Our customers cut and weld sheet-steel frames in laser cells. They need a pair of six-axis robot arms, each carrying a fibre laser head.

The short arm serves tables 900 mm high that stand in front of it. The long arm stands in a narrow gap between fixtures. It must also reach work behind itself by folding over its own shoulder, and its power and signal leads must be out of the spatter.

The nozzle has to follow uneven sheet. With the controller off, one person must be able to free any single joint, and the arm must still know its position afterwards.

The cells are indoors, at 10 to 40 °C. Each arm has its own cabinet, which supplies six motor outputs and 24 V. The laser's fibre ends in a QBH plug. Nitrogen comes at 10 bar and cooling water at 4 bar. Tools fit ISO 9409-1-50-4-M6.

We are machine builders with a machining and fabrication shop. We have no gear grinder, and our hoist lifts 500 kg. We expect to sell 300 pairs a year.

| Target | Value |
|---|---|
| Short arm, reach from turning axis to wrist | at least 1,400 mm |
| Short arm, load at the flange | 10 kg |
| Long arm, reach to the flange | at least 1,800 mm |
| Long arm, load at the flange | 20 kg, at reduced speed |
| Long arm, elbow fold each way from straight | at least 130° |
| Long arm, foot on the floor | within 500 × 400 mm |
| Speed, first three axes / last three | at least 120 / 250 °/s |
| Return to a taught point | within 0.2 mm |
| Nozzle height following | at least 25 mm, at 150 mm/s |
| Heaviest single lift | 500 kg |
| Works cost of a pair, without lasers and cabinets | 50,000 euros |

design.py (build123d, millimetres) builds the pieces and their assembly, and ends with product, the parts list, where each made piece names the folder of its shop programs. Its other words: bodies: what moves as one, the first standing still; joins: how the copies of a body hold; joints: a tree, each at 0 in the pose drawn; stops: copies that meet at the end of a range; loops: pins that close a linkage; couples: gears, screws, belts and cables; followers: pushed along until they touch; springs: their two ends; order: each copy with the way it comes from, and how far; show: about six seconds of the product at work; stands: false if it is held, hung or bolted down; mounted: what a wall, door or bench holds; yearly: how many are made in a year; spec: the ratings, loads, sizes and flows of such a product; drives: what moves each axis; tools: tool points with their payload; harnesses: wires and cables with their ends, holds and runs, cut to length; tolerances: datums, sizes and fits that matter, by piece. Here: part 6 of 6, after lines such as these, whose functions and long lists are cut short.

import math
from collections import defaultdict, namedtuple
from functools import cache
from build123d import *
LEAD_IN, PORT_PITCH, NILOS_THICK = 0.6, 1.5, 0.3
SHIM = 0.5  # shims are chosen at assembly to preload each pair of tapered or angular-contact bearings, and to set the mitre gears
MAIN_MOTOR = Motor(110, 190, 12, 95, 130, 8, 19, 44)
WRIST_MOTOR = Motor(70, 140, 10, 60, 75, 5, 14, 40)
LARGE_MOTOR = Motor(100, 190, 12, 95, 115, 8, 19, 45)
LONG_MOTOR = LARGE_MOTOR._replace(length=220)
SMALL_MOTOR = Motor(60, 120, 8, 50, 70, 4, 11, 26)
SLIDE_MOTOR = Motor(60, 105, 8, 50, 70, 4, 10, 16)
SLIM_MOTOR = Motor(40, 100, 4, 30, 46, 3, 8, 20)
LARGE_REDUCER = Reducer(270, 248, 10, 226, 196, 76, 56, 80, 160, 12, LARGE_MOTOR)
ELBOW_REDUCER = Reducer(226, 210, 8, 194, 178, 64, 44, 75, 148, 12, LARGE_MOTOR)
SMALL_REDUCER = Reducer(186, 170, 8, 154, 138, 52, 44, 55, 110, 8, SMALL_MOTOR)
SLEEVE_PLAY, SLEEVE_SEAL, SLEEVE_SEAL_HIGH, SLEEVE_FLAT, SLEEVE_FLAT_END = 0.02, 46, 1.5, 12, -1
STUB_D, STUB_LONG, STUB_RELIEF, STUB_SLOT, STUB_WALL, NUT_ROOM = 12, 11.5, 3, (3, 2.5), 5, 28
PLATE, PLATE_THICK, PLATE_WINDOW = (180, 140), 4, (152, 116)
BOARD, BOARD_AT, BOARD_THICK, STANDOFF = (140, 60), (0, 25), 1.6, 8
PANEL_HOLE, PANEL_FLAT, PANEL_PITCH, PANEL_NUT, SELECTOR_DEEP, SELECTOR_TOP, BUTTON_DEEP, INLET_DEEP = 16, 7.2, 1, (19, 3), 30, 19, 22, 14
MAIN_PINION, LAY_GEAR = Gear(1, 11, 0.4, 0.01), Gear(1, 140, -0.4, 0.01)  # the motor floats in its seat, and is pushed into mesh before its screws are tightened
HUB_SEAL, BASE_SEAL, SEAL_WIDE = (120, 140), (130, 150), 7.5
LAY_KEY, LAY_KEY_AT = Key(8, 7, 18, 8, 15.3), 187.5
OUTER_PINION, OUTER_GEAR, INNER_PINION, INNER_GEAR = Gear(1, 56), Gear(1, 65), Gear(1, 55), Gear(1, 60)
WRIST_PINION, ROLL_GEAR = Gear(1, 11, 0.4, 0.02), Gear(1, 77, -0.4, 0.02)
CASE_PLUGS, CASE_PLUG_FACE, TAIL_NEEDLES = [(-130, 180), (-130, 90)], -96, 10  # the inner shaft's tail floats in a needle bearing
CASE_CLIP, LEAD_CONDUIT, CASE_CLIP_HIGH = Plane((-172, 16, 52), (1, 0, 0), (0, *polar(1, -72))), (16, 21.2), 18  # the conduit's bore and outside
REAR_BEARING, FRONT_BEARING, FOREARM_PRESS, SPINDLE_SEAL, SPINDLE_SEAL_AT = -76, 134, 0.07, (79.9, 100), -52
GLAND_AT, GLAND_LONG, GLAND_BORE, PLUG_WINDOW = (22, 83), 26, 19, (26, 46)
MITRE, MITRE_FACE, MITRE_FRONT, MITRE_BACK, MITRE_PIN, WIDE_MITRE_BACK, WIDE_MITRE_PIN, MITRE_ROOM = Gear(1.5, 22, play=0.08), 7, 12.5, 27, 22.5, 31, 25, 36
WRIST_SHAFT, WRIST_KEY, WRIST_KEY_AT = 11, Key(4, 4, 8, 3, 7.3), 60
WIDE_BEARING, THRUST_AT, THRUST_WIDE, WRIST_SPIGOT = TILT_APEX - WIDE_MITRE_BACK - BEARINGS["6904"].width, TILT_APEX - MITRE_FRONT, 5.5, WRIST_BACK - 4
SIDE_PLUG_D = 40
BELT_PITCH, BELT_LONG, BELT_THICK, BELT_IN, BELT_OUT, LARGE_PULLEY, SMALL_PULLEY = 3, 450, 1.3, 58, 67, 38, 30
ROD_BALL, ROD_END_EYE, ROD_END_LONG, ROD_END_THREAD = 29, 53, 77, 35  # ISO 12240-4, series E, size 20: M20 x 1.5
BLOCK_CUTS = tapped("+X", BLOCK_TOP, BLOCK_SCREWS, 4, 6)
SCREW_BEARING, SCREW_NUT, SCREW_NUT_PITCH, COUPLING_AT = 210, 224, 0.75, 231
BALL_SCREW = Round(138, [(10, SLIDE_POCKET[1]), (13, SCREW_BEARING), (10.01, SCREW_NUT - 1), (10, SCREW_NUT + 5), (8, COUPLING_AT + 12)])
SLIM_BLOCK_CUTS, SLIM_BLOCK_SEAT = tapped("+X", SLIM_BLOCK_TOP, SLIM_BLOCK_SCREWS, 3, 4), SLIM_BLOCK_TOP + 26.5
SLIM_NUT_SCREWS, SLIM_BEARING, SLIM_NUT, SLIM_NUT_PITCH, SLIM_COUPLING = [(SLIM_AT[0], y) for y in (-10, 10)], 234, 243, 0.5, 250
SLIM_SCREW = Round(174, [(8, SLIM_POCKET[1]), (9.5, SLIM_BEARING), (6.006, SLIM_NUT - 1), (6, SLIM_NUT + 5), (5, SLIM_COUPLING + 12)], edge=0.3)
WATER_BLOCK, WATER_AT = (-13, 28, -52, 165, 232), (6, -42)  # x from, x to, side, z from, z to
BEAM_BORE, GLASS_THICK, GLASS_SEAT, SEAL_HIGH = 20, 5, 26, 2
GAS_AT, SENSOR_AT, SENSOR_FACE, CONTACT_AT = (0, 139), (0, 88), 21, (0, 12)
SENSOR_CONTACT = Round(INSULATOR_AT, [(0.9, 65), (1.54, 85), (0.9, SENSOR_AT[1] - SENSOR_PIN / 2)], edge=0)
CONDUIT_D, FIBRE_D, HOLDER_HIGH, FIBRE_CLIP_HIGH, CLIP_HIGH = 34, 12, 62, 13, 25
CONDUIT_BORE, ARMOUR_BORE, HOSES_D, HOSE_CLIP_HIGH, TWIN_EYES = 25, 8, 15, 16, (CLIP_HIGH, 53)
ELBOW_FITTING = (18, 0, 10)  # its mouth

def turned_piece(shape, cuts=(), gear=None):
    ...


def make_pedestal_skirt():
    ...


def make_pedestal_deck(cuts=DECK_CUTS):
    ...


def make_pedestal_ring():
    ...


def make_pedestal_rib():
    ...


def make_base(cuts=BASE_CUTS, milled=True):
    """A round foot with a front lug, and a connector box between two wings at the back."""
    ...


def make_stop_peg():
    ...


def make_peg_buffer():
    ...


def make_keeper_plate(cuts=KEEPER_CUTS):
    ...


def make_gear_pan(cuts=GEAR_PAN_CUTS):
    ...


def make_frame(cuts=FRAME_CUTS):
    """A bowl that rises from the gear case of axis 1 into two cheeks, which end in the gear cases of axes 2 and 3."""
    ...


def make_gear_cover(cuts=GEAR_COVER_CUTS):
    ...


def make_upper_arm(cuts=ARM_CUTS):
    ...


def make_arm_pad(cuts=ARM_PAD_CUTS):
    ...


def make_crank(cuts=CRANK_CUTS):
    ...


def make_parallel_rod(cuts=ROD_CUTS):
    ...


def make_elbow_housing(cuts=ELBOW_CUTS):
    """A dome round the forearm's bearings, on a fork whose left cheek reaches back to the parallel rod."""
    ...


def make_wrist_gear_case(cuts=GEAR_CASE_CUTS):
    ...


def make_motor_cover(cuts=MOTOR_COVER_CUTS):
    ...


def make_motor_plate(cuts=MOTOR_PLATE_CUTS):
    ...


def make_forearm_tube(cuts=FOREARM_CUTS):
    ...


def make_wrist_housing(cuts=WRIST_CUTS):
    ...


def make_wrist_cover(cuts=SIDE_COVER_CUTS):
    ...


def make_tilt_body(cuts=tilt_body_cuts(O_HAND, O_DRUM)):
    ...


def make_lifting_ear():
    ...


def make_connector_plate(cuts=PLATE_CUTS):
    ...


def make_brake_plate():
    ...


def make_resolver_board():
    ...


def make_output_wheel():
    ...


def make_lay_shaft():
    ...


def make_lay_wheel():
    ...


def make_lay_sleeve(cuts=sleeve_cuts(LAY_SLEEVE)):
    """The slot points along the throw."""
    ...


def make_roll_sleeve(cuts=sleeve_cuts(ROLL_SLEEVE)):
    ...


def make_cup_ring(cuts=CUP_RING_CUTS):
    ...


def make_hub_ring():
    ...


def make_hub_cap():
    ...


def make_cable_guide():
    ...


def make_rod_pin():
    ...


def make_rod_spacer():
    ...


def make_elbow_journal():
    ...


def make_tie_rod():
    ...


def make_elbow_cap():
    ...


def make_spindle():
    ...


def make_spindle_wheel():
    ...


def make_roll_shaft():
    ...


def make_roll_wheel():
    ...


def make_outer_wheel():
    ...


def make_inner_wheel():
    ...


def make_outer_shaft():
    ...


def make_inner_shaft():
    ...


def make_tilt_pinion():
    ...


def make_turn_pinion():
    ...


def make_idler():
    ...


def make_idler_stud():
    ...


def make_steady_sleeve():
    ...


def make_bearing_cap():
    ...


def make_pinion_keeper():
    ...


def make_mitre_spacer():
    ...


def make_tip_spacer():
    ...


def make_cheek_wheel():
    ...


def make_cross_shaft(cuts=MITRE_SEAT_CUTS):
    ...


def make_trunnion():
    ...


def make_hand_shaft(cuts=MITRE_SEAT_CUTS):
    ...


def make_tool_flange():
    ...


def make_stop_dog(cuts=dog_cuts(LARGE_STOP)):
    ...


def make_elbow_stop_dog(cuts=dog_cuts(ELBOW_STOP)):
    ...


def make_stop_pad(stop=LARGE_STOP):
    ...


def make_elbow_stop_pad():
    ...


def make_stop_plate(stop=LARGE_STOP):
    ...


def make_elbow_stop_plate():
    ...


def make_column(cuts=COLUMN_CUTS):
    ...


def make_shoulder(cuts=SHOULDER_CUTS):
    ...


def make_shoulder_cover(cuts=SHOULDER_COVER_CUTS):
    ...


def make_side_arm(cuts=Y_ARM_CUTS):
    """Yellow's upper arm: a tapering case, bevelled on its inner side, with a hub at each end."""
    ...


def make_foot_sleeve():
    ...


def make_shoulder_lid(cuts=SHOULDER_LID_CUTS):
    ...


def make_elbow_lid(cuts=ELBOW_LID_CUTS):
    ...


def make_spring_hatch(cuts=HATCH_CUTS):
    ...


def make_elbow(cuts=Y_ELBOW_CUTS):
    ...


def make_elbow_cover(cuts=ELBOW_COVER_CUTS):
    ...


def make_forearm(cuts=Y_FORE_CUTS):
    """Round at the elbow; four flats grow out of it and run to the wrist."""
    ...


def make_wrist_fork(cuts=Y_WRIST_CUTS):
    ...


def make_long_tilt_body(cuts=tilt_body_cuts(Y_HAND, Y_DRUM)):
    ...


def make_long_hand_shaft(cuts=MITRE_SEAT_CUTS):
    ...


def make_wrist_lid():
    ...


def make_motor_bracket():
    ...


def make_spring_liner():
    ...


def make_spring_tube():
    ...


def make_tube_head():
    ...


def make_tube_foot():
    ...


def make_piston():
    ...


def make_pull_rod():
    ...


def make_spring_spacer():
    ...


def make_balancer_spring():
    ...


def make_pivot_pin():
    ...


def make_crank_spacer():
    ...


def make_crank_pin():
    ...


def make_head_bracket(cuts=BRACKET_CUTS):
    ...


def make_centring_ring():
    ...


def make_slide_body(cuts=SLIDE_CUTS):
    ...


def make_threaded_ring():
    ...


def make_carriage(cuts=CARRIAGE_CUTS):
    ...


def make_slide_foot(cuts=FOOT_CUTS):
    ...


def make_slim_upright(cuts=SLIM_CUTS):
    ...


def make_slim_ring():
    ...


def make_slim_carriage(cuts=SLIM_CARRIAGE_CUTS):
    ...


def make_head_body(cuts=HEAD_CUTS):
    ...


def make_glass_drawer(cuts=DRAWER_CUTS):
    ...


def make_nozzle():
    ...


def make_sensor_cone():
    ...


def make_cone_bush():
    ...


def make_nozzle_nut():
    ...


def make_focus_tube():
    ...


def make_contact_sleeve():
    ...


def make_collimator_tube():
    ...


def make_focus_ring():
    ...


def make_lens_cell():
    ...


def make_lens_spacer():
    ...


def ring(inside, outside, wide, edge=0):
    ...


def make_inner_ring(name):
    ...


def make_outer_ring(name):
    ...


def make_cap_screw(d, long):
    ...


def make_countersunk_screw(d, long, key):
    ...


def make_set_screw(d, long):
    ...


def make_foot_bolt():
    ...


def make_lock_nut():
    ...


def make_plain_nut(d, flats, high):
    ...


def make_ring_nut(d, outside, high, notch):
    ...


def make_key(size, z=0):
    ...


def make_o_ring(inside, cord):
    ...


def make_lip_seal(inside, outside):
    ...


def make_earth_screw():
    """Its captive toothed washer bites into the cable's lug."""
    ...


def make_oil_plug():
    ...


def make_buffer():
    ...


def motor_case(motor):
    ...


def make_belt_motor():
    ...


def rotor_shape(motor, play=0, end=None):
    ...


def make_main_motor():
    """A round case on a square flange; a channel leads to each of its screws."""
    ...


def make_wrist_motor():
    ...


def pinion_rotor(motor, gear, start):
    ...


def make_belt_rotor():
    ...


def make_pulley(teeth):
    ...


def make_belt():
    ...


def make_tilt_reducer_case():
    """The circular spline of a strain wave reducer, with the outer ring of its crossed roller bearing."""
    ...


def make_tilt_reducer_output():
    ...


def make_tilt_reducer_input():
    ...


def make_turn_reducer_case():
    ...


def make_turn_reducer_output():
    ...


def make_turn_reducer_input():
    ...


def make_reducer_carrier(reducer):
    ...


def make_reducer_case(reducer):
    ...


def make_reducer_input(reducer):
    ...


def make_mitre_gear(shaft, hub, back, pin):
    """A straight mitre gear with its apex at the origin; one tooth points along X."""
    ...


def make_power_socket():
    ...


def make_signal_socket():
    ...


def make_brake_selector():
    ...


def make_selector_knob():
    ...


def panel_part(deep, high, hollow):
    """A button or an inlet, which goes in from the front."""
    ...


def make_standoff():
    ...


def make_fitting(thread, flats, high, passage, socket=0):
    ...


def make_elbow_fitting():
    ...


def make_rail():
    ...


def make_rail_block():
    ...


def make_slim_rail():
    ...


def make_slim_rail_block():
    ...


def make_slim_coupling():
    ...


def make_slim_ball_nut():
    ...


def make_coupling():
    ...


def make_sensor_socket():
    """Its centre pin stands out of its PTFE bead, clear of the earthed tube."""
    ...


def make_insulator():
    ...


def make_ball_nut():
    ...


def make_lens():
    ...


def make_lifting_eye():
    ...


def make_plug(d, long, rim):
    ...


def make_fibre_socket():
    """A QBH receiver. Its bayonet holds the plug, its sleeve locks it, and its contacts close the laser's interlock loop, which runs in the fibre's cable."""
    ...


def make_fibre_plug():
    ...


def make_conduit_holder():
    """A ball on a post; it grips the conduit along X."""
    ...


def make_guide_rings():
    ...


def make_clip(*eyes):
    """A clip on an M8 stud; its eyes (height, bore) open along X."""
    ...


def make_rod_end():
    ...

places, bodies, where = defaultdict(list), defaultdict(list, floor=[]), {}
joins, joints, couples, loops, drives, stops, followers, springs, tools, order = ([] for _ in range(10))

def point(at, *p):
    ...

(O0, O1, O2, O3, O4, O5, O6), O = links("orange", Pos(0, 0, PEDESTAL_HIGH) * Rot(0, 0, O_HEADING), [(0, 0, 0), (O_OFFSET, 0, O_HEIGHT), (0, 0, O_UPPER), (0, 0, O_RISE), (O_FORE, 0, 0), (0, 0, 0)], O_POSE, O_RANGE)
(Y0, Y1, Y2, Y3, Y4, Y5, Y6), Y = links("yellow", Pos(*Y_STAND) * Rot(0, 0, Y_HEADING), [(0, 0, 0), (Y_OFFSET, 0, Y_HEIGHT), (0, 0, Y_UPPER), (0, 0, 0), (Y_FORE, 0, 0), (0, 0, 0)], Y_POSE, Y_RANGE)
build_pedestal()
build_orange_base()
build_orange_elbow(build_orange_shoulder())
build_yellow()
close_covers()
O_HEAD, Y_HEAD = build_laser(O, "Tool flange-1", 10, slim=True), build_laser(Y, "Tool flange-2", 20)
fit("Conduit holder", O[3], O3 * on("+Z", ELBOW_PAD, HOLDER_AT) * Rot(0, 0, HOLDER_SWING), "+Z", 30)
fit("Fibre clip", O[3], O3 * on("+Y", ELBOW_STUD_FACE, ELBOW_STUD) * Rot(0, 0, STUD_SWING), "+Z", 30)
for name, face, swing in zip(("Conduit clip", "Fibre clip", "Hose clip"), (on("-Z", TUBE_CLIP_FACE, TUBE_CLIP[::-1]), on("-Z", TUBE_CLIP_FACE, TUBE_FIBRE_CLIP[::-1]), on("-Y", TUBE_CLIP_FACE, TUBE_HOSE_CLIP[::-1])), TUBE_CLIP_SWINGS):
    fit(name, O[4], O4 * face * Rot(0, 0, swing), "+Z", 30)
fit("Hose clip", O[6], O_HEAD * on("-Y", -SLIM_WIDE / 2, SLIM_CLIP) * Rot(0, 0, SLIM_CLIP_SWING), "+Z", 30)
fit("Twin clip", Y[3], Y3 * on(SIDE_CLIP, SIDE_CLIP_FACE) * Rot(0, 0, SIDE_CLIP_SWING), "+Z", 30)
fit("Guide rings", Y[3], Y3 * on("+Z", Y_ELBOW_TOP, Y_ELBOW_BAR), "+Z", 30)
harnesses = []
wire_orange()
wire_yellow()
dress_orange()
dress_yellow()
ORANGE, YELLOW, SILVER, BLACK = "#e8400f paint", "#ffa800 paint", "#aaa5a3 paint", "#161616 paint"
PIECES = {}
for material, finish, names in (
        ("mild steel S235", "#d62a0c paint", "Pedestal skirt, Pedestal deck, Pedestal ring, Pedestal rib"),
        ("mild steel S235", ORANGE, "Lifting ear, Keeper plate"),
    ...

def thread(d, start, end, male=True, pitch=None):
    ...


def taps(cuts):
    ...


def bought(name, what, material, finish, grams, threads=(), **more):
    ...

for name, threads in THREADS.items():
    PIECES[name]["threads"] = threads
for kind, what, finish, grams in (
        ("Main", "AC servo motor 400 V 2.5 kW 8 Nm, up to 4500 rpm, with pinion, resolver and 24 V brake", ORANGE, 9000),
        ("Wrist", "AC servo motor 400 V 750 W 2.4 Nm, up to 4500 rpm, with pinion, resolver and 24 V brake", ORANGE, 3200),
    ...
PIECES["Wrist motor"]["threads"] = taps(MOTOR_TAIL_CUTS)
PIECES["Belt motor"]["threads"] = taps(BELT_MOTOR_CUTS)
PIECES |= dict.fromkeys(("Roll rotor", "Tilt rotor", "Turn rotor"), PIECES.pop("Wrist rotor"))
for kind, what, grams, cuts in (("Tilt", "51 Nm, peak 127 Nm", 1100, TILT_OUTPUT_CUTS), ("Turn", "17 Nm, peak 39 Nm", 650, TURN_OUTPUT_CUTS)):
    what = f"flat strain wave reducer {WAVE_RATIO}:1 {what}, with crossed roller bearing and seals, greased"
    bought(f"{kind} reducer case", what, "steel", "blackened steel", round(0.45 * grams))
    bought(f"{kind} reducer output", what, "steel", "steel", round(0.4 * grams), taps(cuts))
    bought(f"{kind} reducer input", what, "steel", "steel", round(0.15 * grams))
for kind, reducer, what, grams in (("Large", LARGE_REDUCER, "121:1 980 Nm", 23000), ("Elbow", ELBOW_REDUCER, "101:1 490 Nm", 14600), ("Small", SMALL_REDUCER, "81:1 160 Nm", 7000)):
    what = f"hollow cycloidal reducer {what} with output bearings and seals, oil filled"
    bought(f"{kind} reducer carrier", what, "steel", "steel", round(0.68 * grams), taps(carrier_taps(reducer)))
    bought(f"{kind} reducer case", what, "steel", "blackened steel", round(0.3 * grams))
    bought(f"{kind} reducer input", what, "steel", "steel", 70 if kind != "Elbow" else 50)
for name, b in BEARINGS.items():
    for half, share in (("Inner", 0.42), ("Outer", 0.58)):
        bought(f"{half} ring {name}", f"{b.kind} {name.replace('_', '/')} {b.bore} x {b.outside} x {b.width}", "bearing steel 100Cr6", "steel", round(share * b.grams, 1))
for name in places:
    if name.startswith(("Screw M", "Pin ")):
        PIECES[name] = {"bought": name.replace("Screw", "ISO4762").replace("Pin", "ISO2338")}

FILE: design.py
PIECES |= {name: {"bought": what} for name, what in (("Foot bolt", "ISO4017 M16x55"), ("Lock nut", "ISO7040 M12"), ("Washer M12", "ISO7089 M12"), ("Set screw", "ISO4026 M5x6"), ("Motor O-ring", "ORING 100x2"),
                                                     ("Lens O-ring", "ORING 25x2.5"), ("Nozzle O-ring", "ORING 14x1.5"), ("Centring screw", "ISO4026 M4x16"), ("Sleeve O-ring", "ORING 46x2"), ("Rocking screw", "ISO4026 M6x20"),
                                                     ("Washer M16", "ISO7089 M16"), ("Thin nut", "ISO4035 M12"))}
PIECES["Hatch screw"] = {"bought": "ISO10642 M5x16", "finish": "blackened steel"}
PIECES["Countersunk screw"] = {"bought": "ISO10642 M6x16", "finish": "blackened steel"}
PIECES["Keeper screw"] = {"bought": "ISO10642 M6x20", "finish": "blackened steel"}
bought("Mitre gear", "hardened mitre gear module 1.5, 22 teeth, bore 12", "steel", "steel", 30)
bought("Narrow mitre gear", "hardened mitre gear module 1.5, 22 teeth, bore 10", "steel", "steel", 34)
bought("Wide mitre gear", "hardened mitre gear module 1.5, 22 teeth, bore 20", "steel", "steel", 55)
bought("Needle bearing", "sealed drawn-cup needle bearing HK1012 RS", "steel", "steel", 4.5)
bought("Tail bearing", "drawn-cup needle bearing HK1010", "steel", "steel", 4.1)
bought("Lay key", "parallel key DIN 6885 A 8 x 7 x 18", "steel", "steel", 7)
bought("Wrist key", "parallel key DIN 6885 A 4 x 4 x 8", "steel", "steel", 1)
for name, teeth, grams in (("Large pulley", LARGE_PULLEY, 30), ("Small pulley", SMALL_PULLEY, 18)):
    bought(name, f"flanged timing pulley 3M, {teeth} teeth, bore 11 with keyway", "aluminium", "aluminium", grams)
bought("Belt", f"timing belt {BELT_LONG}-3M-9", "rubber NBR", "black rubber", 10)
bought("Pivot bush", "PTFE-lined wrapped bush ISO 3547 20 x 23 x 20", "steel", "steel", 15)
bought("Rod bush", "PTFE-lined wrapped bush ISO 3547 20 x 23 x 15", "steel", "steel", 11)
bought("Nilos ring", "Nilos sealing ring 32006 AV", "steel", "zinc steel", 4)
bought("Lay Nilos ring", "Nilos sealing ring 32004 AV", "steel", "zinc steel", 2.5)
bought("Lay cap", "push-in cap 28 NBR", "rubber NBR", ORANGE, 4)
bought("Ring nut", "slotted ring nut KM10 M50 x 1.5", "steel", "steel", 140, [thread(50, 0, 11, False, 1.5)])
bought("Hub seal", "radial shaft seal 120 x 140 x 7.5 NBR", "rubber NBR", "black rubber", 35)
bought("Base seal", "radial shaft seal 130 x 150 x 7.5 NBR", "rubber NBR", "black rubber", 38)
bought("Spindle seal", "radial shaft seal 80 x 100 x 7.5 NBR", "rubber NBR", "black rubber", 24)
bought("Earth screw", "earth screw M4x5 with captive toothed lock washer DIN 6900-4", "steel", "zinc steel", 1.5, [thread(4, 0, -4.5)])
bought("Oil plug", "screw plug DIN 908 M16x1.5", "steel", ORANGE, 24, [thread(16, 0, -12, pitch=PORT_PITCH)])
bought("Buffer", "stop buffer 55 x 55 x 18", "rubber NBR", "black rubber", 60)
bought("Wrist plug", "sealing plug 40 NBR", "rubber NBR", "black rubber", 12)
bought("Base plug", "sealing plug 24 NBR", "rubber NBR", "black rubber", 10)
bought("Lifting eye", "eye bolt DIN 580 M16", "steel", "zinc steel", 280, [thread(16, 0, -27)])
bought("Rod end", "rod end ISO 12240-4 E, bore 20, female M20x1.5, PTFE lined", "steel", "zinc steel", 310, [thread(20, ROD_END_LONG - ROD_END_THREAD, ROD_END_LONG, False)])
bought("Rod end ball", PIECES["Rod end"]["bought"], "steel", "steel", 40)
bought("Hub shim", "shim ring 120 x 134 x 0.5", "steel", "steel", 11)
bought("Cap shim", "shim ring 100 x 120 x 0.5", "steel", "steel", 13)
bought("Lay shim", "shim ring 35 x 42 x 0.5", "steel", "steel", 1.6)
bought("Spindle shim", "shim ring 80 x 90 x 0.5", "steel", "steel", 5)
bought("Bearing shim", "shim ring 30 x 37 x 0.5", "steel", "steel", 1.4)
bought("Mitre shim", "shim ring DIN 988 10 x 16 x 0.5", "steel", "steel", 0.5)
bought("Thrust race", "thrust ball bearing F10-18M 10 x 18 x 5.5", "bearing steel 100Cr6", "steel", 2.7)
bought("Power socket", "heavy-duty bulkhead socket size 10 B, 42 poles + PE, 400 V 10 A", "aluminium", "grey paint", 190)
bought("Signal socket", "M17 flange socket 8 poles", "brass", "nickel", 30)
bought("Brake selector", "rotary switch, 2 poles, off and 6 ways, 24 V 2 A, panel hole 16, with knob", "PA6-GF30", "black plastic", 45, [thread(PANEL_HOLE, 0, 9, pitch=PANEL_PITCH)])
bought("Selector knob", PIECES["Brake selector"]["bought"], "PA6-GF30", "black plastic", 6)
bought("Brake button", "sealed momentary push button, 24 V 2 A, panel hole 16", "stainless steel", "stainless steel", 14, [thread(PANEL_HOLE, 0, -BUTTON_DEEP, pitch=PANEL_PITCH)])
bought("Release inlet", "M12 flange plug 2 poles, panel hole 16", "brass", "nickel", 20, [thread(PANEL_HOLE, 0, -INLET_DEEP, pitch=PANEL_PITCH)])
bought("Panel nut", "panel nut M16x1", "brass", "nickel", 3, [thread(PANEL_HOLE, 0, PANEL_NUT[1], False, PANEL_PITCH)])
bought("Standoff", "hexagon spacer M3 x 8, male and female", "brass", "brass", 1.5, [thread(3, 0, -PLATE_THICK), thread(3, STANDOFF, 2, False)])
bought("Air outlet", "air coupling M16x1.5", "brass", "nickel", 50, [thread(16, 0, -9, pitch=PORT_PITCH)])
bought("Conduit gland", "sealed conduit gland M25x1.5 with strain relief, for conduit 21", "PA6-GF30", "black plastic", 22, [thread(25, 0, -9)])
bought("Hose fitting", "push-in fitting M5 for hose 6", "brass", "nickel", 7, [thread(5, 0, -5)])
bought("Elbow fitting", "swivelling push-in elbow M5 for hose 6", "brass", "nickel", 10, [thread(5, 0, -5)])
bought("Sensor socket", "SMA socket, M5 stud", "brass", "brass", 4, [thread(5, 0, -5)])
bought("Rail", "preloaded profile rail guide size 15 with wipers, rail 95 long", "steel", "steel", 125)
bought("Rail block", PIECES["Rail"]["bought"], "steel", "steel", 190, taps(BLOCK_CUTS))

bought("Ball screw", "ball screw 10 x 4 with flanged nut", "steel", "steel", 60, [thread(10, SCREW_NUT - 1, SCREW_NUT + 5, pitch=SCREW_NUT_PITCH)])
bought("Screw nut", "slotted ring nut KM0 M10 x 0.75", "steel", "steel", 4, [thread(10, 0, 4, False, SCREW_NUT_PITCH)])
bought("Ball nut", "ball screw 10 x 4 with flanged nut", "steel", "steel", 75)
bought("Slim rail", "preloaded miniature profile rail guide size 12 with wipers, rail 80 long", "steel", "steel", 50)
bought("Slim rail block", PIECES["Slim rail"]["bought"], "steel", "steel", 54, taps(SLIM_BLOCK_CUTS))
bought("Slim ball screw", "ball screw 8 x 2 with flanged nut", "steel", "steel", 30, [thread(6, SLIM_NUT - 1, SLIM_NUT + 5, pitch=SLIM_NUT_PITCH)])
bought("Slim ball nut", PIECES["Slim ball screw"]["bought"], "steel", "steel", 20)
bought("Slim screw nut", "slotted ring nut M6 x 0.5", "steel", "steel", 2, [thread(6, 0, 4, False, SLIM_NUT_PITCH)])
bought("Slim coupling", "clamp coupling 5 to 8", "aluminium", "aluminium", 14)
bought("Coupling", "clamp coupling 8 to 10", "aluminium", "aluminium", 22)
bought("Focus lens", "focus lens 30, f 200", "glass", "clear", 8)
bought("Collimating lens", "collimating lens 30, f 75", "glass", "clear", 8)
bought("Cover glass", "cover glass 25.4 x 5", "glass", "clear", 5.6)
bought("Sensor contact", "double-ended spring contact probe 1.5, 28 long when free, 2 N", "brass", "brass", 0.3)
bought("Insulator", "ceramic nozzle ring 30 x 6", "ceramic", "white", 13)
bought("Glass seal", "spring-loaded PTFE face seal in a steel case, 21 x 26 x 2", "stainless steel", "white", 1.5)
bought("Fibre socket", "QBH receiver with locking sleeve and interlock contacts, M32 x 1", "stainless steel", "stainless steel", 260, [thread(32, 311, 326)])
bought("Fibre plug", "QBH fibre plug with a flexible bend relief", "stainless steel", "stainless steel", 380)
bought("Conduit holder", "split ball clamp for conduit 34, on a post M12", "PA6-GF30", "#3a3a3a plastic", 120, [thread(12, 0, -15)])
bought("Guide rings", "split guide rings for conduit 34 and conduit 12, M8 stud", "PA6-GF30", "black plastic", 55, [thread(8, 0, -8)])
for name, what, grams in (("Conduit clip", "conduit 34", 26), ("Twin clip", "conduit 34 and conduit 12", 30), ("Hose clip", "bundle 15", 12), ("Lead clip", "conduit 21", 16), ("Fibre clip", "conduit 12", 8)):
    bought(name, f"hinged clip for {what}, M8 stud", "PA6-GF30", "black plastic", grams, [thread(8, 0, -8)])


def copies(name, piece):
    return [at * piece for at in places[name]]


if __name__ == "__main__":
    assembly = Compound(children=[
        *copies("Pedestal skirt", make_pedestal_skirt()),  # Pedestal skirt
        *copies("Pedestal deck", make_pedestal_deck()),  # Pedestal deck
        *copies("Pedestal ring", make_pedestal_ring()),  # Pedestal ring
        *copies("Pedestal rib", make_pedestal_rib()),  # Pedestal rib
        *copies("Lifting ear", make_lifting_ear()),  # Lifting ear
        *copies("Keeper plate", make_keeper_plate()),  # Keeper plate
        *copies("Cup ring", make_cup_ring()),  # Cup ring
        *copies("Connector plate", make_connector_plate()),  # Connector plate
        *copies("Brake plate", make_brake_plate()),  # Brake plate
        *copies("Spring tube", make_spring_tube()),  # Spring tube
        *copies("Motor bracket", make_motor_bracket()),  # Motor bracket
        *copies("Base", make_base()),  # Base
        *copies("Gear pan", make_gear_pan()),  # Gear pan
        *copies("Frame", make_frame()),  # Frame
        *copies("Upper arm", make_upper_arm()),  # Upper arm
        *copies("Crank", make_crank()),  # Crank
        *copies("Parallel rod", make_parallel_rod()),  # Parallel rod
        *copies("Wrist housing", make_wrist_housing()),  # Wrist housing
        *copies("Tilt body", make_tilt_body()),  # Tilt body
        *copies("Gear cover", make_gear_cover()),  # Gear cover
        *copies("Elbow housing", make_elbow_housing()),  # Elbow housing
        *copies("Wrist gear case", make_wrist_gear_case()),  # Wrist gear case
        *copies("Motor cover", make_motor_cover()),  # Motor cover
        *copies("Motor plate", make_motor_plate()),  # Motor plate
        *copies("Forearm tube", make_forearm_tube()),  # Forearm tube
        *copies("Wrist cover", make_wrist_cover()),  # Wrist cover
        *copies("Elbow cap", make_elbow_cap()),  # Elbow cap
        *copies("Cable guide", make_cable_guide()),  # Cable guide
        *copies("Steady sleeve", make_steady_sleeve()),  # Steady sleeve
        *copies("Spring liner", make_spring_liner()),  # Spring liner
        *copies("Output wheel", make_output_wheel()),  # Output wheel
        *copies("Lay shaft", make_lay_shaft()),  # Lay shaft
        *copies("Lay wheel", make_lay_wheel()),  # Lay wheel
        *copies("Roll shaft", make_roll_shaft()),  # Roll shaft
        *copies("Roll wheel", make_roll_wheel()),  # Roll wheel
        *copies("Spindle wheel", make_spindle_wheel()),  # Spindle wheel
        *copies("Tilt pinion", make_tilt_pinion()),  # Tilt pinion
        *copies("Turn pinion", make_turn_pinion()),  # Turn pinion
        *copies("Pivot pin", make_pivot_pin()),  # Pivot pin
        *copies("Spindle", make_spindle()),  # Spindle
        *copies("Outer wheel", make_outer_wheel()),  # Outer wheel
        *copies("Inner wheel", make_inner_wheel()),  # Inner wheel
        *copies("Idler", make_idler()),  # Idler
        *copies("Cheek wheel", make_cheek_wheel()),  # Cheek wheel
        *copies("Cross shaft", make_cross_shaft()),  # Cross shaft
        *copies("Hand shaft", make_hand_shaft()),  # Hand shaft
        *copies("Long hand shaft", make_long_hand_shaft()),  # Long hand shaft
        *copies("Elbow journal", make_elbow_journal()),  # Elbow journal
        *copies("Tie rod", make_tie_rod()),  # Tie rod
        *copies("Rod pin", make_rod_pin()),  # Rod pin
        *copies("Crank pin", make_crank_pin()),  # Crank pin
        *copies("Hub ring", make_hub_ring()),  # Hub ring
        *copies("Hub cap", make_hub_cap()),  # Hub cap
        *copies("Tool flange", make_tool_flange()),  # Tool flange
        *copies("Stop peg", make_stop_peg()),  # Stop peg
        *copies("Outer shaft", make_outer_shaft()),  # Outer shaft
        *copies("Inner shaft", make_inner_shaft()),  # Inner shaft
        *copies("Idler stud", make_idler_stud()),  # Idler stud
        *copies("Trunnion", make_trunnion()),  # Trunnion
        *copies("Lay sleeve", make_lay_sleeve()),  # Lay sleeve
        *copies("Roll sleeve", make_roll_sleeve()),  # Roll sleeve
        *copies("Stop dog", make_stop_dog()),  # Stop dog
        *copies("Elbow stop dog", make_elbow_stop_dog()),  # Elbow stop dog
        *copies("Stop pad", make_stop_pad()),  # Stop pad
        *copies("Elbow stop pad", make_elbow_stop_pad()),  # Elbow stop pad
        *copies("Stop plate", make_stop_plate()),  # Stop plate
        *copies("Elbow stop plate", make_elbow_stop_plate()),  # Elbow stop plate
        *copies("Crank spacer", make_crank_spacer()),  # Crank spacer
        *copies("Spring spacer", make_spring_spacer()),  # Spring spacer
        *copies("Rod spacer", make_rod_spacer()),  # Rod spacer
        *copies("Tube head", make_tube_head()),  # Tube head
        *copies("Tube foot", make_tube_foot()),  # Tube foot
        *copies("Piston", make_piston()),  # Piston
        *copies("Pull rod", make_pull_rod()),  # Pull rod
        *copies("Foot sleeve", make_foot_sleeve()),  # Foot sleeve
        *copies("Centring ring", make_centring_ring()),  # Centring ring
        *copies("Sensor cone", make_sensor_cone()),  # Sensor cone
        *copies("Nozzle nut", make_nozzle_nut()),  # Nozzle nut
        *copies("Focus ring", make_focus_ring()),  # Focus ring
        *copies("Shoulder", make_shoulder()),  # Shoulder
        *copies("Shoulder cover", make_shoulder_cover()),  # Shoulder cover
        *copies("Side arm", make_side_arm()),  # Side arm
        *copies("Elbow", make_elbow()),  # Elbow
        *copies("Elbow cover", make_elbow_cover()),  # Elbow cover
        *copies("Forearm", make_forearm()),  # Forearm
        *copies("Column", make_column()),  # Column
        *copies("Shoulder lid", make_shoulder_lid()),  # Shoulder lid
        *copies("Elbow lid", make_elbow_lid()),  # Elbow lid
        *copies("Spring hatch", make_spring_hatch()),  # Spring hatch
        *copies("Wrist fork", make_wrist_fork()),  # Wrist fork
        *copies("Long tilt body", make_long_tilt_body()),  # Long tilt body
        *copies("Wrist lid", make_wrist_lid()),  # Wrist lid
        *copies("Balancer spring", make_balancer_spring()),  # Balancer spring
        *copies("Head bracket", make_head_bracket()),  # Head bracket
        *copies("Slide body", make_slide_body()),  # Slide body
        *copies("Carriage", make_carriage()),  # Carriage
        *copies("Lens spacer", make_lens_spacer()),  # Lens spacer
        *copies("Head body", make_head_body()),  # Head body
        *copies("Glass drawer", make_glass_drawer()),  # Glass drawer
        *copies("Focus tube", make_focus_tube()),  # Focus tube
        *copies("Collimator tube", make_collimator_tube()),  # Collimator tube
        *copies("Lens cell", make_lens_cell()),  # Lens cell
        *copies("Cone bush", make_cone_bush()),  # Cone bush
        *copies("Contact sleeve", make_contact_sleeve()),  # Contact sleeve
        *copies("Nozzle", make_nozzle()),  # Nozzle
        *copies("Resolver board", make_resolver_board()),  # Resolver board
        *copies("Peg buffer", make_peg_buffer()),  # Peg buffer
        *copies("Arm pad", make_arm_pad()),  # Arm pad
        *copies("Bearing cap", make_bearing_cap()),  # Bearing cap
        *copies("Pinion keeper", make_pinion_keeper()),  # Pinion keeper
        *copies("Mitre spacer", make_mitre_spacer()),  # Mitre spacer
        *copies("Tip spacer", make_tip_spacer()),  # Tip spacer
        *copies("Slide foot", make_slide_foot()),  # Slide foot
        *copies("Slim upright", make_slim_upright()),  # Slim upright
        *copies("Slim carriage", make_slim_carriage()),  # Slim carriage
        *copies("Slim ring", make_slim_ring()),  # Slim ring
        *copies("Threaded ring", make_threaded_ring()),  # Threaded ring
        *copies("Main motor", make_main_motor()),  # Main motor
        *copies("Main rotor", pinion_rotor(MAIN_MOTOR, MAIN_PINION, 20)),  # Main rotor
        *copies("Wrist motor", make_wrist_motor()),  # Wrist motor
        *copies("Large motor", motor_case(LARGE_MOTOR)),  # Large motor
        *copies("Large rotor", turned_piece(rotor_shape(LARGE_MOTOR))),  # Large rotor
        *copies("Long motor", motor_case(LONG_MOTOR)),  # Long motor
        *copies("Long rotor", turned_piece(rotor_shape(LONG_MOTOR))),  # Long rotor
        *copies("Small motor", motor_case(SMALL_MOTOR)),  # Small motor
        *copies("Small rotor", turned_piece(rotor_shape(SMALL_MOTOR))),  # Small rotor
        *copies("Belt motor", make_belt_motor()),  # Belt motor
        *copies("Belt rotor", make_belt_rotor()),  # Belt rotor
        *copies("Slide motor", motor_case(SLIDE_MOTOR)),  # Slide motor
        *copies("Slide rotor", turned_piece(rotor_shape(SLIDE_MOTOR))),  # Slide rotor
        *copies("Slim motor", motor_case(SLIM_MOTOR)),  # Slim motor
        *copies("Slim rotor", turned_piece(rotor_shape(SLIM_MOTOR))),  # Slim rotor
        *copies("Roll rotor", pinion_rotor(WRIST_MOTOR, WRIST_PINION, 14)),  # Roll rotor
        *copies("Tilt rotor", pinion_rotor(WRIST_MOTOR._replace(reach=52), OUTER_PINION, 41)),  # Tilt rotor
        *copies("Turn rotor", pinion_rotor(WRIST_MOTOR, INNER_PINION, 28)),  # Turn rotor
        *copies("Tilt reducer case", make_tilt_reducer_case()),  # Tilt reducer case
        *copies("Tilt reducer output", make_tilt_reducer_output()),  # Tilt reducer output
        *copies("Tilt reducer input", make_tilt_reducer_input()),  # Tilt reducer input
        *copies("Turn reducer case", make_turn_reducer_case()),  # Turn reducer case
        *copies("Turn reducer output", make_turn_reducer_output()),  # Turn reducer output
        *copies("Turn reducer input", make_turn_reducer_input()),  # Turn reducer input
        *copies("Large reducer carrier", make_reducer_carrier(LARGE_REDUCER)),  # Large reducer carrier
        *copies("Large reducer case", make_reducer_case(LARGE_REDUCER)),  # Large reducer case
        *copies("Large reducer input", make_reducer_input(LARGE_REDUCER)),  # Large reducer input
        *copies("Elbow reducer carrier", make_reducer_carrier(ELBOW_REDUCER)),  # Elbow reducer carrier
        *copies("Elbow reducer case", make_reducer_case(ELBOW_REDUCER)),  # Elbow reducer case
        *copies("Elbow reducer input", make_reducer_input(ELBOW_REDUCER)),  # Elbow reducer input
        *copies("Small reducer carrier", make_reducer_carrier(SMALL_REDUCER)),  # Small reducer carrier
        *copies("Small reducer case", make_reducer_case(SMALL_REDUCER)),  # Small reducer case
        *copies("Small reducer input", make_reducer_input(SMALL_REDUCER)),  # Small reducer input
        *copies("Inner ring 32924", make_inner_ring("32924")),  # Inner ring 32924
        *copies("Outer ring 32924", make_outer_ring("32924")),  # Outer ring 32924
        *copies("Inner ring 32006", make_inner_ring("32006")),  # Inner ring 32006
        *copies("Outer ring 32006", make_outer_ring("32006")),  # Outer ring 32006
        *copies("Inner ring 32004", make_inner_ring("32004")),  # Inner ring 32004
        *copies("Outer ring 32004", make_outer_ring("32004")),  # Outer ring 32004
        *copies("Inner ring 3205", make_inner_ring("3205")),  # Inner ring 3205
        *copies("Outer ring 3205", make_outer_ring("3205")),  # Outer ring 3205
        *copies("Inner ring 3203", make_inner_ring("3203")),  # Inner ring 3203
        *copies("Outer ring 3203", make_outer_ring("3203")),  # Outer ring 3203
        *copies("Inner ring 30_6", make_inner_ring("30_6")),  # Inner ring 30_6
        *copies("Outer ring 30_6", make_outer_ring("30_6")),  # Outer ring 30_6
        *copies("Inner ring 3200", make_inner_ring("3200")),  # Inner ring 3200
        *copies("Outer ring 3200", make_outer_ring("3200")),  # Outer ring 3200
        *copies("Inner ring 6916", make_inner_ring("6916")),  # Inner ring 6916
        *copies("Outer ring 6916", make_outer_ring("6916")),  # Outer ring 6916
        *copies("Inner ring 71916", make_inner_ring("71916")),  # Inner ring 71916
        *copies("Outer ring 71916", make_outer_ring("71916")),  # Outer ring 71916
        *copies("Inner ring 6905", make_inner_ring("6905")),  # Inner ring 6905
        *copies("Outer ring 6905", make_outer_ring("6905")),  # Outer ring 6905
        *copies("Inner ring 6904", make_inner_ring("6904")),  # Inner ring 6904
        *copies("Outer ring 6904", make_outer_ring("6904")),  # Outer ring 6904
        *copies("Inner ring 6800", make_inner_ring("6800")),  # Inner ring 6800
        *copies("Outer ring 6800", make_outer_ring("6800")),  # Outer ring 6800
        *copies("Inner ring 6000", make_inner_ring("6000")),  # Inner ring 6000
        *copies("Outer ring 6000", make_outer_ring("6000")),  # Outer ring 6000
        *copies("Inner ring 6700", make_inner_ring("6700")),  # Inner ring 6700
        *copies("Outer ring 6700", make_outer_ring("6700")),  # Outer ring 6700
        *copies("Pin 3x8", ring(0, 3, 8, 0.3)),  # Pin 3x8
        *copies("Pin 8x20", ring(0, 8, 20, 0.3)),  # Pin 8x20
        *copies("Screw M8x30", make_cap_screw(8, 30)),  # Screw M8x30
        *copies("Screw M12x110", make_cap_screw(12, 110)),  # Screw M12x110
        *copies("Screw M8x20", make_cap_screw(8, 20)),  # Screw M8x20
        *copies("Screw M8x25", make_cap_screw(8, 25)),  # Screw M8x25
        *copies("Screw M6x35", make_cap_screw(6, 35)),  # Screw M6x35
        *copies("Pin 3x20", ring(0, 3, 20, 0.3)),  # Pin 3x20
        *copies("Screw M3x30", make_cap_screw(3, 30)),  # Screw M3x30
        *copies("Screw M4x12", make_cap_screw(4, 12)),  # Screw M4x12
        *copies("Screw M5x60", make_cap_screw(5, 60)),  # Screw M5x60
        *copies("Screw M3x10", make_cap_screw(3, 10)),  # Screw M3x10
        *copies("Pin 6x16", ring(0, 6, 16, 0.3)),  # Pin 6x16
        *copies("Screw M6x90", make_cap_screw(6, 90)),  # Screw M6x90
        *copies("Screw M5x20", make_cap_screw(5, 20)),  # Screw M5x20
        *copies("Screw M10x40", make_cap_screw(10, 40)),  # Screw M10x40
        *copies("Screw M10x35", make_cap_screw(10, 35)),  # Screw M10x35
        *copies("Screw M12x45", make_cap_screw(12, 45)),  # Screw M12x45
        *copies("Screw M8x35", make_cap_screw(8, 35)),  # Screw M8x35
        *copies("Screw M8x40", make_cap_screw(8, 40)),  # Screw M8x40
        *copies("Screw M12x60", make_cap_screw(12, 60)),  # Screw M12x60
        *copies("Screw M6x12", make_cap_screw(6, 12)),  # Screw M6x12
        *copies("Screw M4x16", make_cap_screw(4, 16)),  # Screw M4x16
        *copies("Screw M6x16", make_cap_screw(6, 16)),  # Screw M6x16
        *copies("Screw M4x8", make_cap_screw(4, 8)),  # Screw M4x8
        *copies("Screw M3x6", make_cap_screw(3, 6)),  # Screw M3x6
        *copies("Screw M5x12", make_cap_screw(5, 12)),  # Screw M5x12
        *copies("Screw M5x50", make_cap_screw(5, 50)),  # Screw M5x50
        *copies("Screw M6x25", make_cap_screw(6, 25)),  # Screw M6x25
        *copies("Screw M6x20", make_cap_screw(6, 20)),  # Screw M6x20
        *copies("Screw M4x35", make_cap_screw(4, 35)),  # Screw M4x35
        *copies("Screw M4x70", make_cap_screw(4, 70)),  # Screw M4x70
        *copies("Foot bolt", make_foot_bolt()),  # Foot bolt
        *copies("Lock nut", make_lock_nut()),  # Lock nut
        *copies("Thin nut", make_plain_nut(STUB_D, 18, 6)),  # Thin nut
        *copies("Washer M12", ring(13, 24, 2.5)),  # Washer M12
        *copies("Washer M16", ring(17, 30, 3)),  # Washer M16
        *copies("Set screw", make_set_screw(5, 6)),  # Set screw
        *copies("Motor O-ring", make_o_ring(100, 2)),  # Motor O-ring
        *copies("Sleeve O-ring", make_o_ring(SLEEVE_SEAL, 2)),  # Sleeve O-ring
        *copies("Lens O-ring", make_o_ring(25, 2.5)),  # Lens O-ring
        *copies("Nozzle O-ring", make_o_ring(14, 1.5)),  # Nozzle O-ring
        *copies("Centring screw", make_set_screw(4, 16)),  # Centring screw
        *copies("Rocking screw", make_set_screw(6, 20)),  # Rocking screw
        *copies("Hatch screw", make_countersunk_screw(5, 16, 3)),  # Hatch screw
        *copies("Countersunk screw", make_countersunk_screw(6, 16, 4)),  # Countersunk screw
        *copies("Keeper screw", make_countersunk_screw(6, 20, 4)),  # Keeper screw
        *copies("Mitre gear", make_mitre_gear(12, 20, MITRE_BACK, MITRE_PIN)),  # Mitre gear
        *copies("Narrow mitre gear", make_mitre_gear(10, 20, MITRE_BACK, MITRE_PIN)),  # Narrow mitre gear
        *copies("Wide mitre gear", make_mitre_gear(20, 28, WIDE_MITRE_BACK, WIDE_MITRE_PIN)),  # Wide mitre gear
        *copies("Needle bearing", ring(10.04, 14.03, 12)),  # Needle bearing
        *copies("Tail bearing", ring(10.04, 14, TAIL_NEEDLES)),  # Tail bearing
        *copies("Thrust race", ring(10.05, 18, THRUST_WIDE / 2, 0.2)),  # Thrust race
        *copies("Lay key", make_key(LAY_KEY, LAY_KEY_AT)),  # Lay key
        *copies("Wrist key", make_key(WRIST_KEY)),  # Wrist key
        *copies("Large pulley", make_pulley(LARGE_PULLEY)),  # Large pulley
        *copies("Small pulley", make_pulley(SMALL_PULLEY)),  # Small pulley
        *copies("Belt", make_belt()),  # Belt
        *copies("Pivot bush", ring(20.02, 23.03, 20, 0.3)),  # Pivot bush
        *copies("Rod bush", ring(20.06, 23.03, 15, 0.3)),  # Rod bush
        *copies("Nilos ring", ring(30.1, 53, NILOS_THICK)),  # Nilos ring
        *copies("Lay Nilos ring", ring(20.1, 41, NILOS_THICK)),  # Lay Nilos ring
        *copies("Ring nut", make_ring_nut(50, 70, 11, (5, 6))),  # Ring nut
        *copies("Screw nut", make_ring_nut(10, 18, 4, (4, 3))),  # Screw nut
        *copies("Hub seal", make_lip_seal(*HUB_SEAL)),  # Hub seal
        *copies("Base seal", make_lip_seal(*BASE_SEAL)),  # Base seal
        *copies("Spindle seal", make_lip_seal(*SPINDLE_SEAL)),  # Spindle seal
        *copies("Earth screw", make_earth_screw()),  # Earth screw
        *copies("Oil plug", make_oil_plug()),  # Oil plug
        *copies("Buffer", make_buffer()),  # Buffer
        *copies("Wrist plug", make_plug(SIDE_PLUG_D, 6, 2)),  # Wrist plug
        *copies("Base plug", make_plug(24, 9, 14)),  # Base plug
        *copies("Lay cap", make_plug(NUT_ROOM, 3.5, 3)),  # Lay cap
        *copies("Lifting eye", make_lifting_eye()),  # Lifting eye
        *copies("Rod end", make_rod_end()),  # Rod end
        *copies("Rod end ball", ring(20, ROD_BALL, 16)),  # Rod end ball
        *copies("Hub shim", ring(120.1, 134, SHIM)),  # Hub shim
        *copies("Cap shim", ring(100, 119.9, SHIM)),  # Cap shim
        *copies("Lay shim", ring(35, 41.9, SHIM)),  # Lay shim
        *copies("Mitre shim", ring(10.1, 16, SHIM)),  # Mitre shim
        *copies("Bearing shim", ring(30, 36.9, SHIM)),  # Bearing shim
        *copies("Spindle shim", ring(80.1, 90, SHIM)),  # Spindle shim
        *copies("Power socket", make_power_socket()),  # Power socket
        *copies("Signal socket", make_signal_socket()),  # Signal socket
        *copies("Brake selector", make_brake_selector()),  # Brake selector
        *copies("Selector knob", make_selector_knob()),  # Selector knob
        *copies("Brake button", panel_part(BUTTON_DEEP, 3, 1)),  # Brake button
        *copies("Release inlet", panel_part(INLET_DEEP, 9, 10)),  # Release inlet
        *copies("Panel nut", make_plain_nut(PANEL_HOLE, *PANEL_NUT)),  # Panel nut
        *copies("Standoff", make_standoff()),  # Standoff
        *copies("Air outlet", make_fitting(16, 21, 24, 8)),  # Air outlet
        *copies("Conduit gland", make_fitting(25, 29, GLAND_LONG, GLAND_BORE, LEAD_CONDUIT[1])),  # Conduit gland
        *copies("Hose fitting", make_fitting(5, 10, 16, 2.5)),  # Hose fitting
        *copies("Elbow fitting", make_elbow_fitting()),  # Elbow fitting
        *copies("Sensor socket", make_sensor_socket()),  # Sensor socket
        *copies("Rail", make_rail()),  # Rail
        *copies("Rail block", make_rail_block()),  # Rail block
        *copies("Ball screw", turned_piece(BALL_SCREW)),  # Ball screw
        *copies("Ball nut", make_ball_nut()),  # Ball nut
        *copies("Slim rail", make_slim_rail()),  # Slim rail
        *copies("Slim rail block", make_slim_rail_block()),  # Slim rail block
        *copies("Slim ball screw", turned_piece(SLIM_SCREW)),  # Slim ball screw

        *copies("Slim ball nut", make_slim_ball_nut()),  # Slim ball nut
        *copies("Slim screw nut", make_ring_nut(6, 11, 4, (2, 2))),  # Slim screw nut
        *copies("Slim coupling", make_slim_coupling()),  # Slim coupling
        *copies("Coupling", make_coupling()),  # Coupling
        *copies("Focus lens", make_lens()),  # Focus lens
        *copies("Collimating lens", make_lens()),  # Collimating lens
        *copies("Cover glass", ring(0, 25.4, GLASS_THICK)),  # Cover glass
        *copies("Sensor contact", turned_piece(SENSOR_CONTACT)),  # Sensor contact
        *copies("Insulator", make_insulator()),  # Insulator
        *copies("Glass seal", ring(21, GLASS_SEAT + 0.03, SEAL_HIGH)),  # Glass seal
        *copies("Fibre socket", make_fibre_socket()),  # Fibre socket
        *copies("Fibre plug", make_fibre_plug()),  # Fibre plug
        *copies("Conduit holder", make_conduit_holder()),  # Conduit holder
        *copies("Guide rings", make_guide_rings()),  # Guide rings
        *copies("Conduit clip", make_clip((CLIP_HIGH, CONDUIT_D))),  # Conduit clip
        *copies("Twin clip", make_clip(*zip(TWIN_EYES, (CONDUIT_D, FIBRE_D)))),  # Twin clip
        *copies("Hose clip", make_clip((HOSE_CLIP_HIGH, HOSES_D))),  # Hose clip
        *copies("Lead clip", make_clip((CASE_CLIP_HIGH, LEAD_CONDUIT[1]))),  # Lead clip
        *copies("Fibre clip", make_clip((FIBRE_CLIP_HIGH, FIBRE_D))),  # Fibre clip
    ])

# Screws and threaded rods go in with thread locker; gear pan, gear covers, wrist gear case, wrist motors, motor plate and cover, hubs, plugs and fittings with liquid sealant. Neither is listed as a join
tolerances = {"together": [["Spring hatch", "Side arm"]]}  # the hatch's dowel holes are reamed through both
product = {
    "name": "Six-axis laser robots, orange and yellow",
    "yearly": 300,
    "pieces": PIECES, "bodies": dict(bodies), "joins": joins, "joints": joints, "loops": loops, "couples": couples, "stops": stops, "followers": followers, "springs": springs,
    "drives": drives, "tools": tools, "harnesses": harnesses, "order": order,
    "tolerances": tolerances,
    "stands": False, "mounted": ["Pedestal ring-1", "Column-1"],
    "show": [{"move": {f"{robot} {axis}": angle for robot, angles in (("orange", first), ("yellow", second)) for axis, angle in zip((1, 2, 3, 4, 5, 6, "slide"), angles)}, "seconds": 1.5} for first, second in (
        ((-25, 30, -15, 20, -15, -25, -12), (25, 32, -8, -25, -20, 25, -12)),
        ((12, 38, -40, -25, 5, 30, 12), (55, 42, -35, -50, -5, 55, 12)),
        ((-10, 10, 8, 0, -18, 0, -5), (15, 12, 10, -10, -22, 10, -5)),
        ((0,) * 7, (0,) * 7))],
    "spec": {"grams": 380000 + 250000 + 120000 + 2 * 6000,
             "flows": [flow for head in (O_HEAD, Y_HEAD) for flow in (
                 {"of": "nitrogen", "bar": 10, "in": point(head, GAS_AT[0], 28 + ELBOW_FITTING[2], GAS_AT[1] + 14), "out": point(head, 0, 0, 1)},
                 {"of": "water", "bar": 4, "in": point(head, *WATER_AT, WATER_BLOCK[4] + 12), "out": point(head, WATER_AT[0] - 14, WATER_AT[1], WATER_BLOCK[3] - ELBOW_FITTING[2])})],
             "mates": [["Tool flange-1", "PCD 50"], ["Tool flange-2", "PCD 50"]]},
}
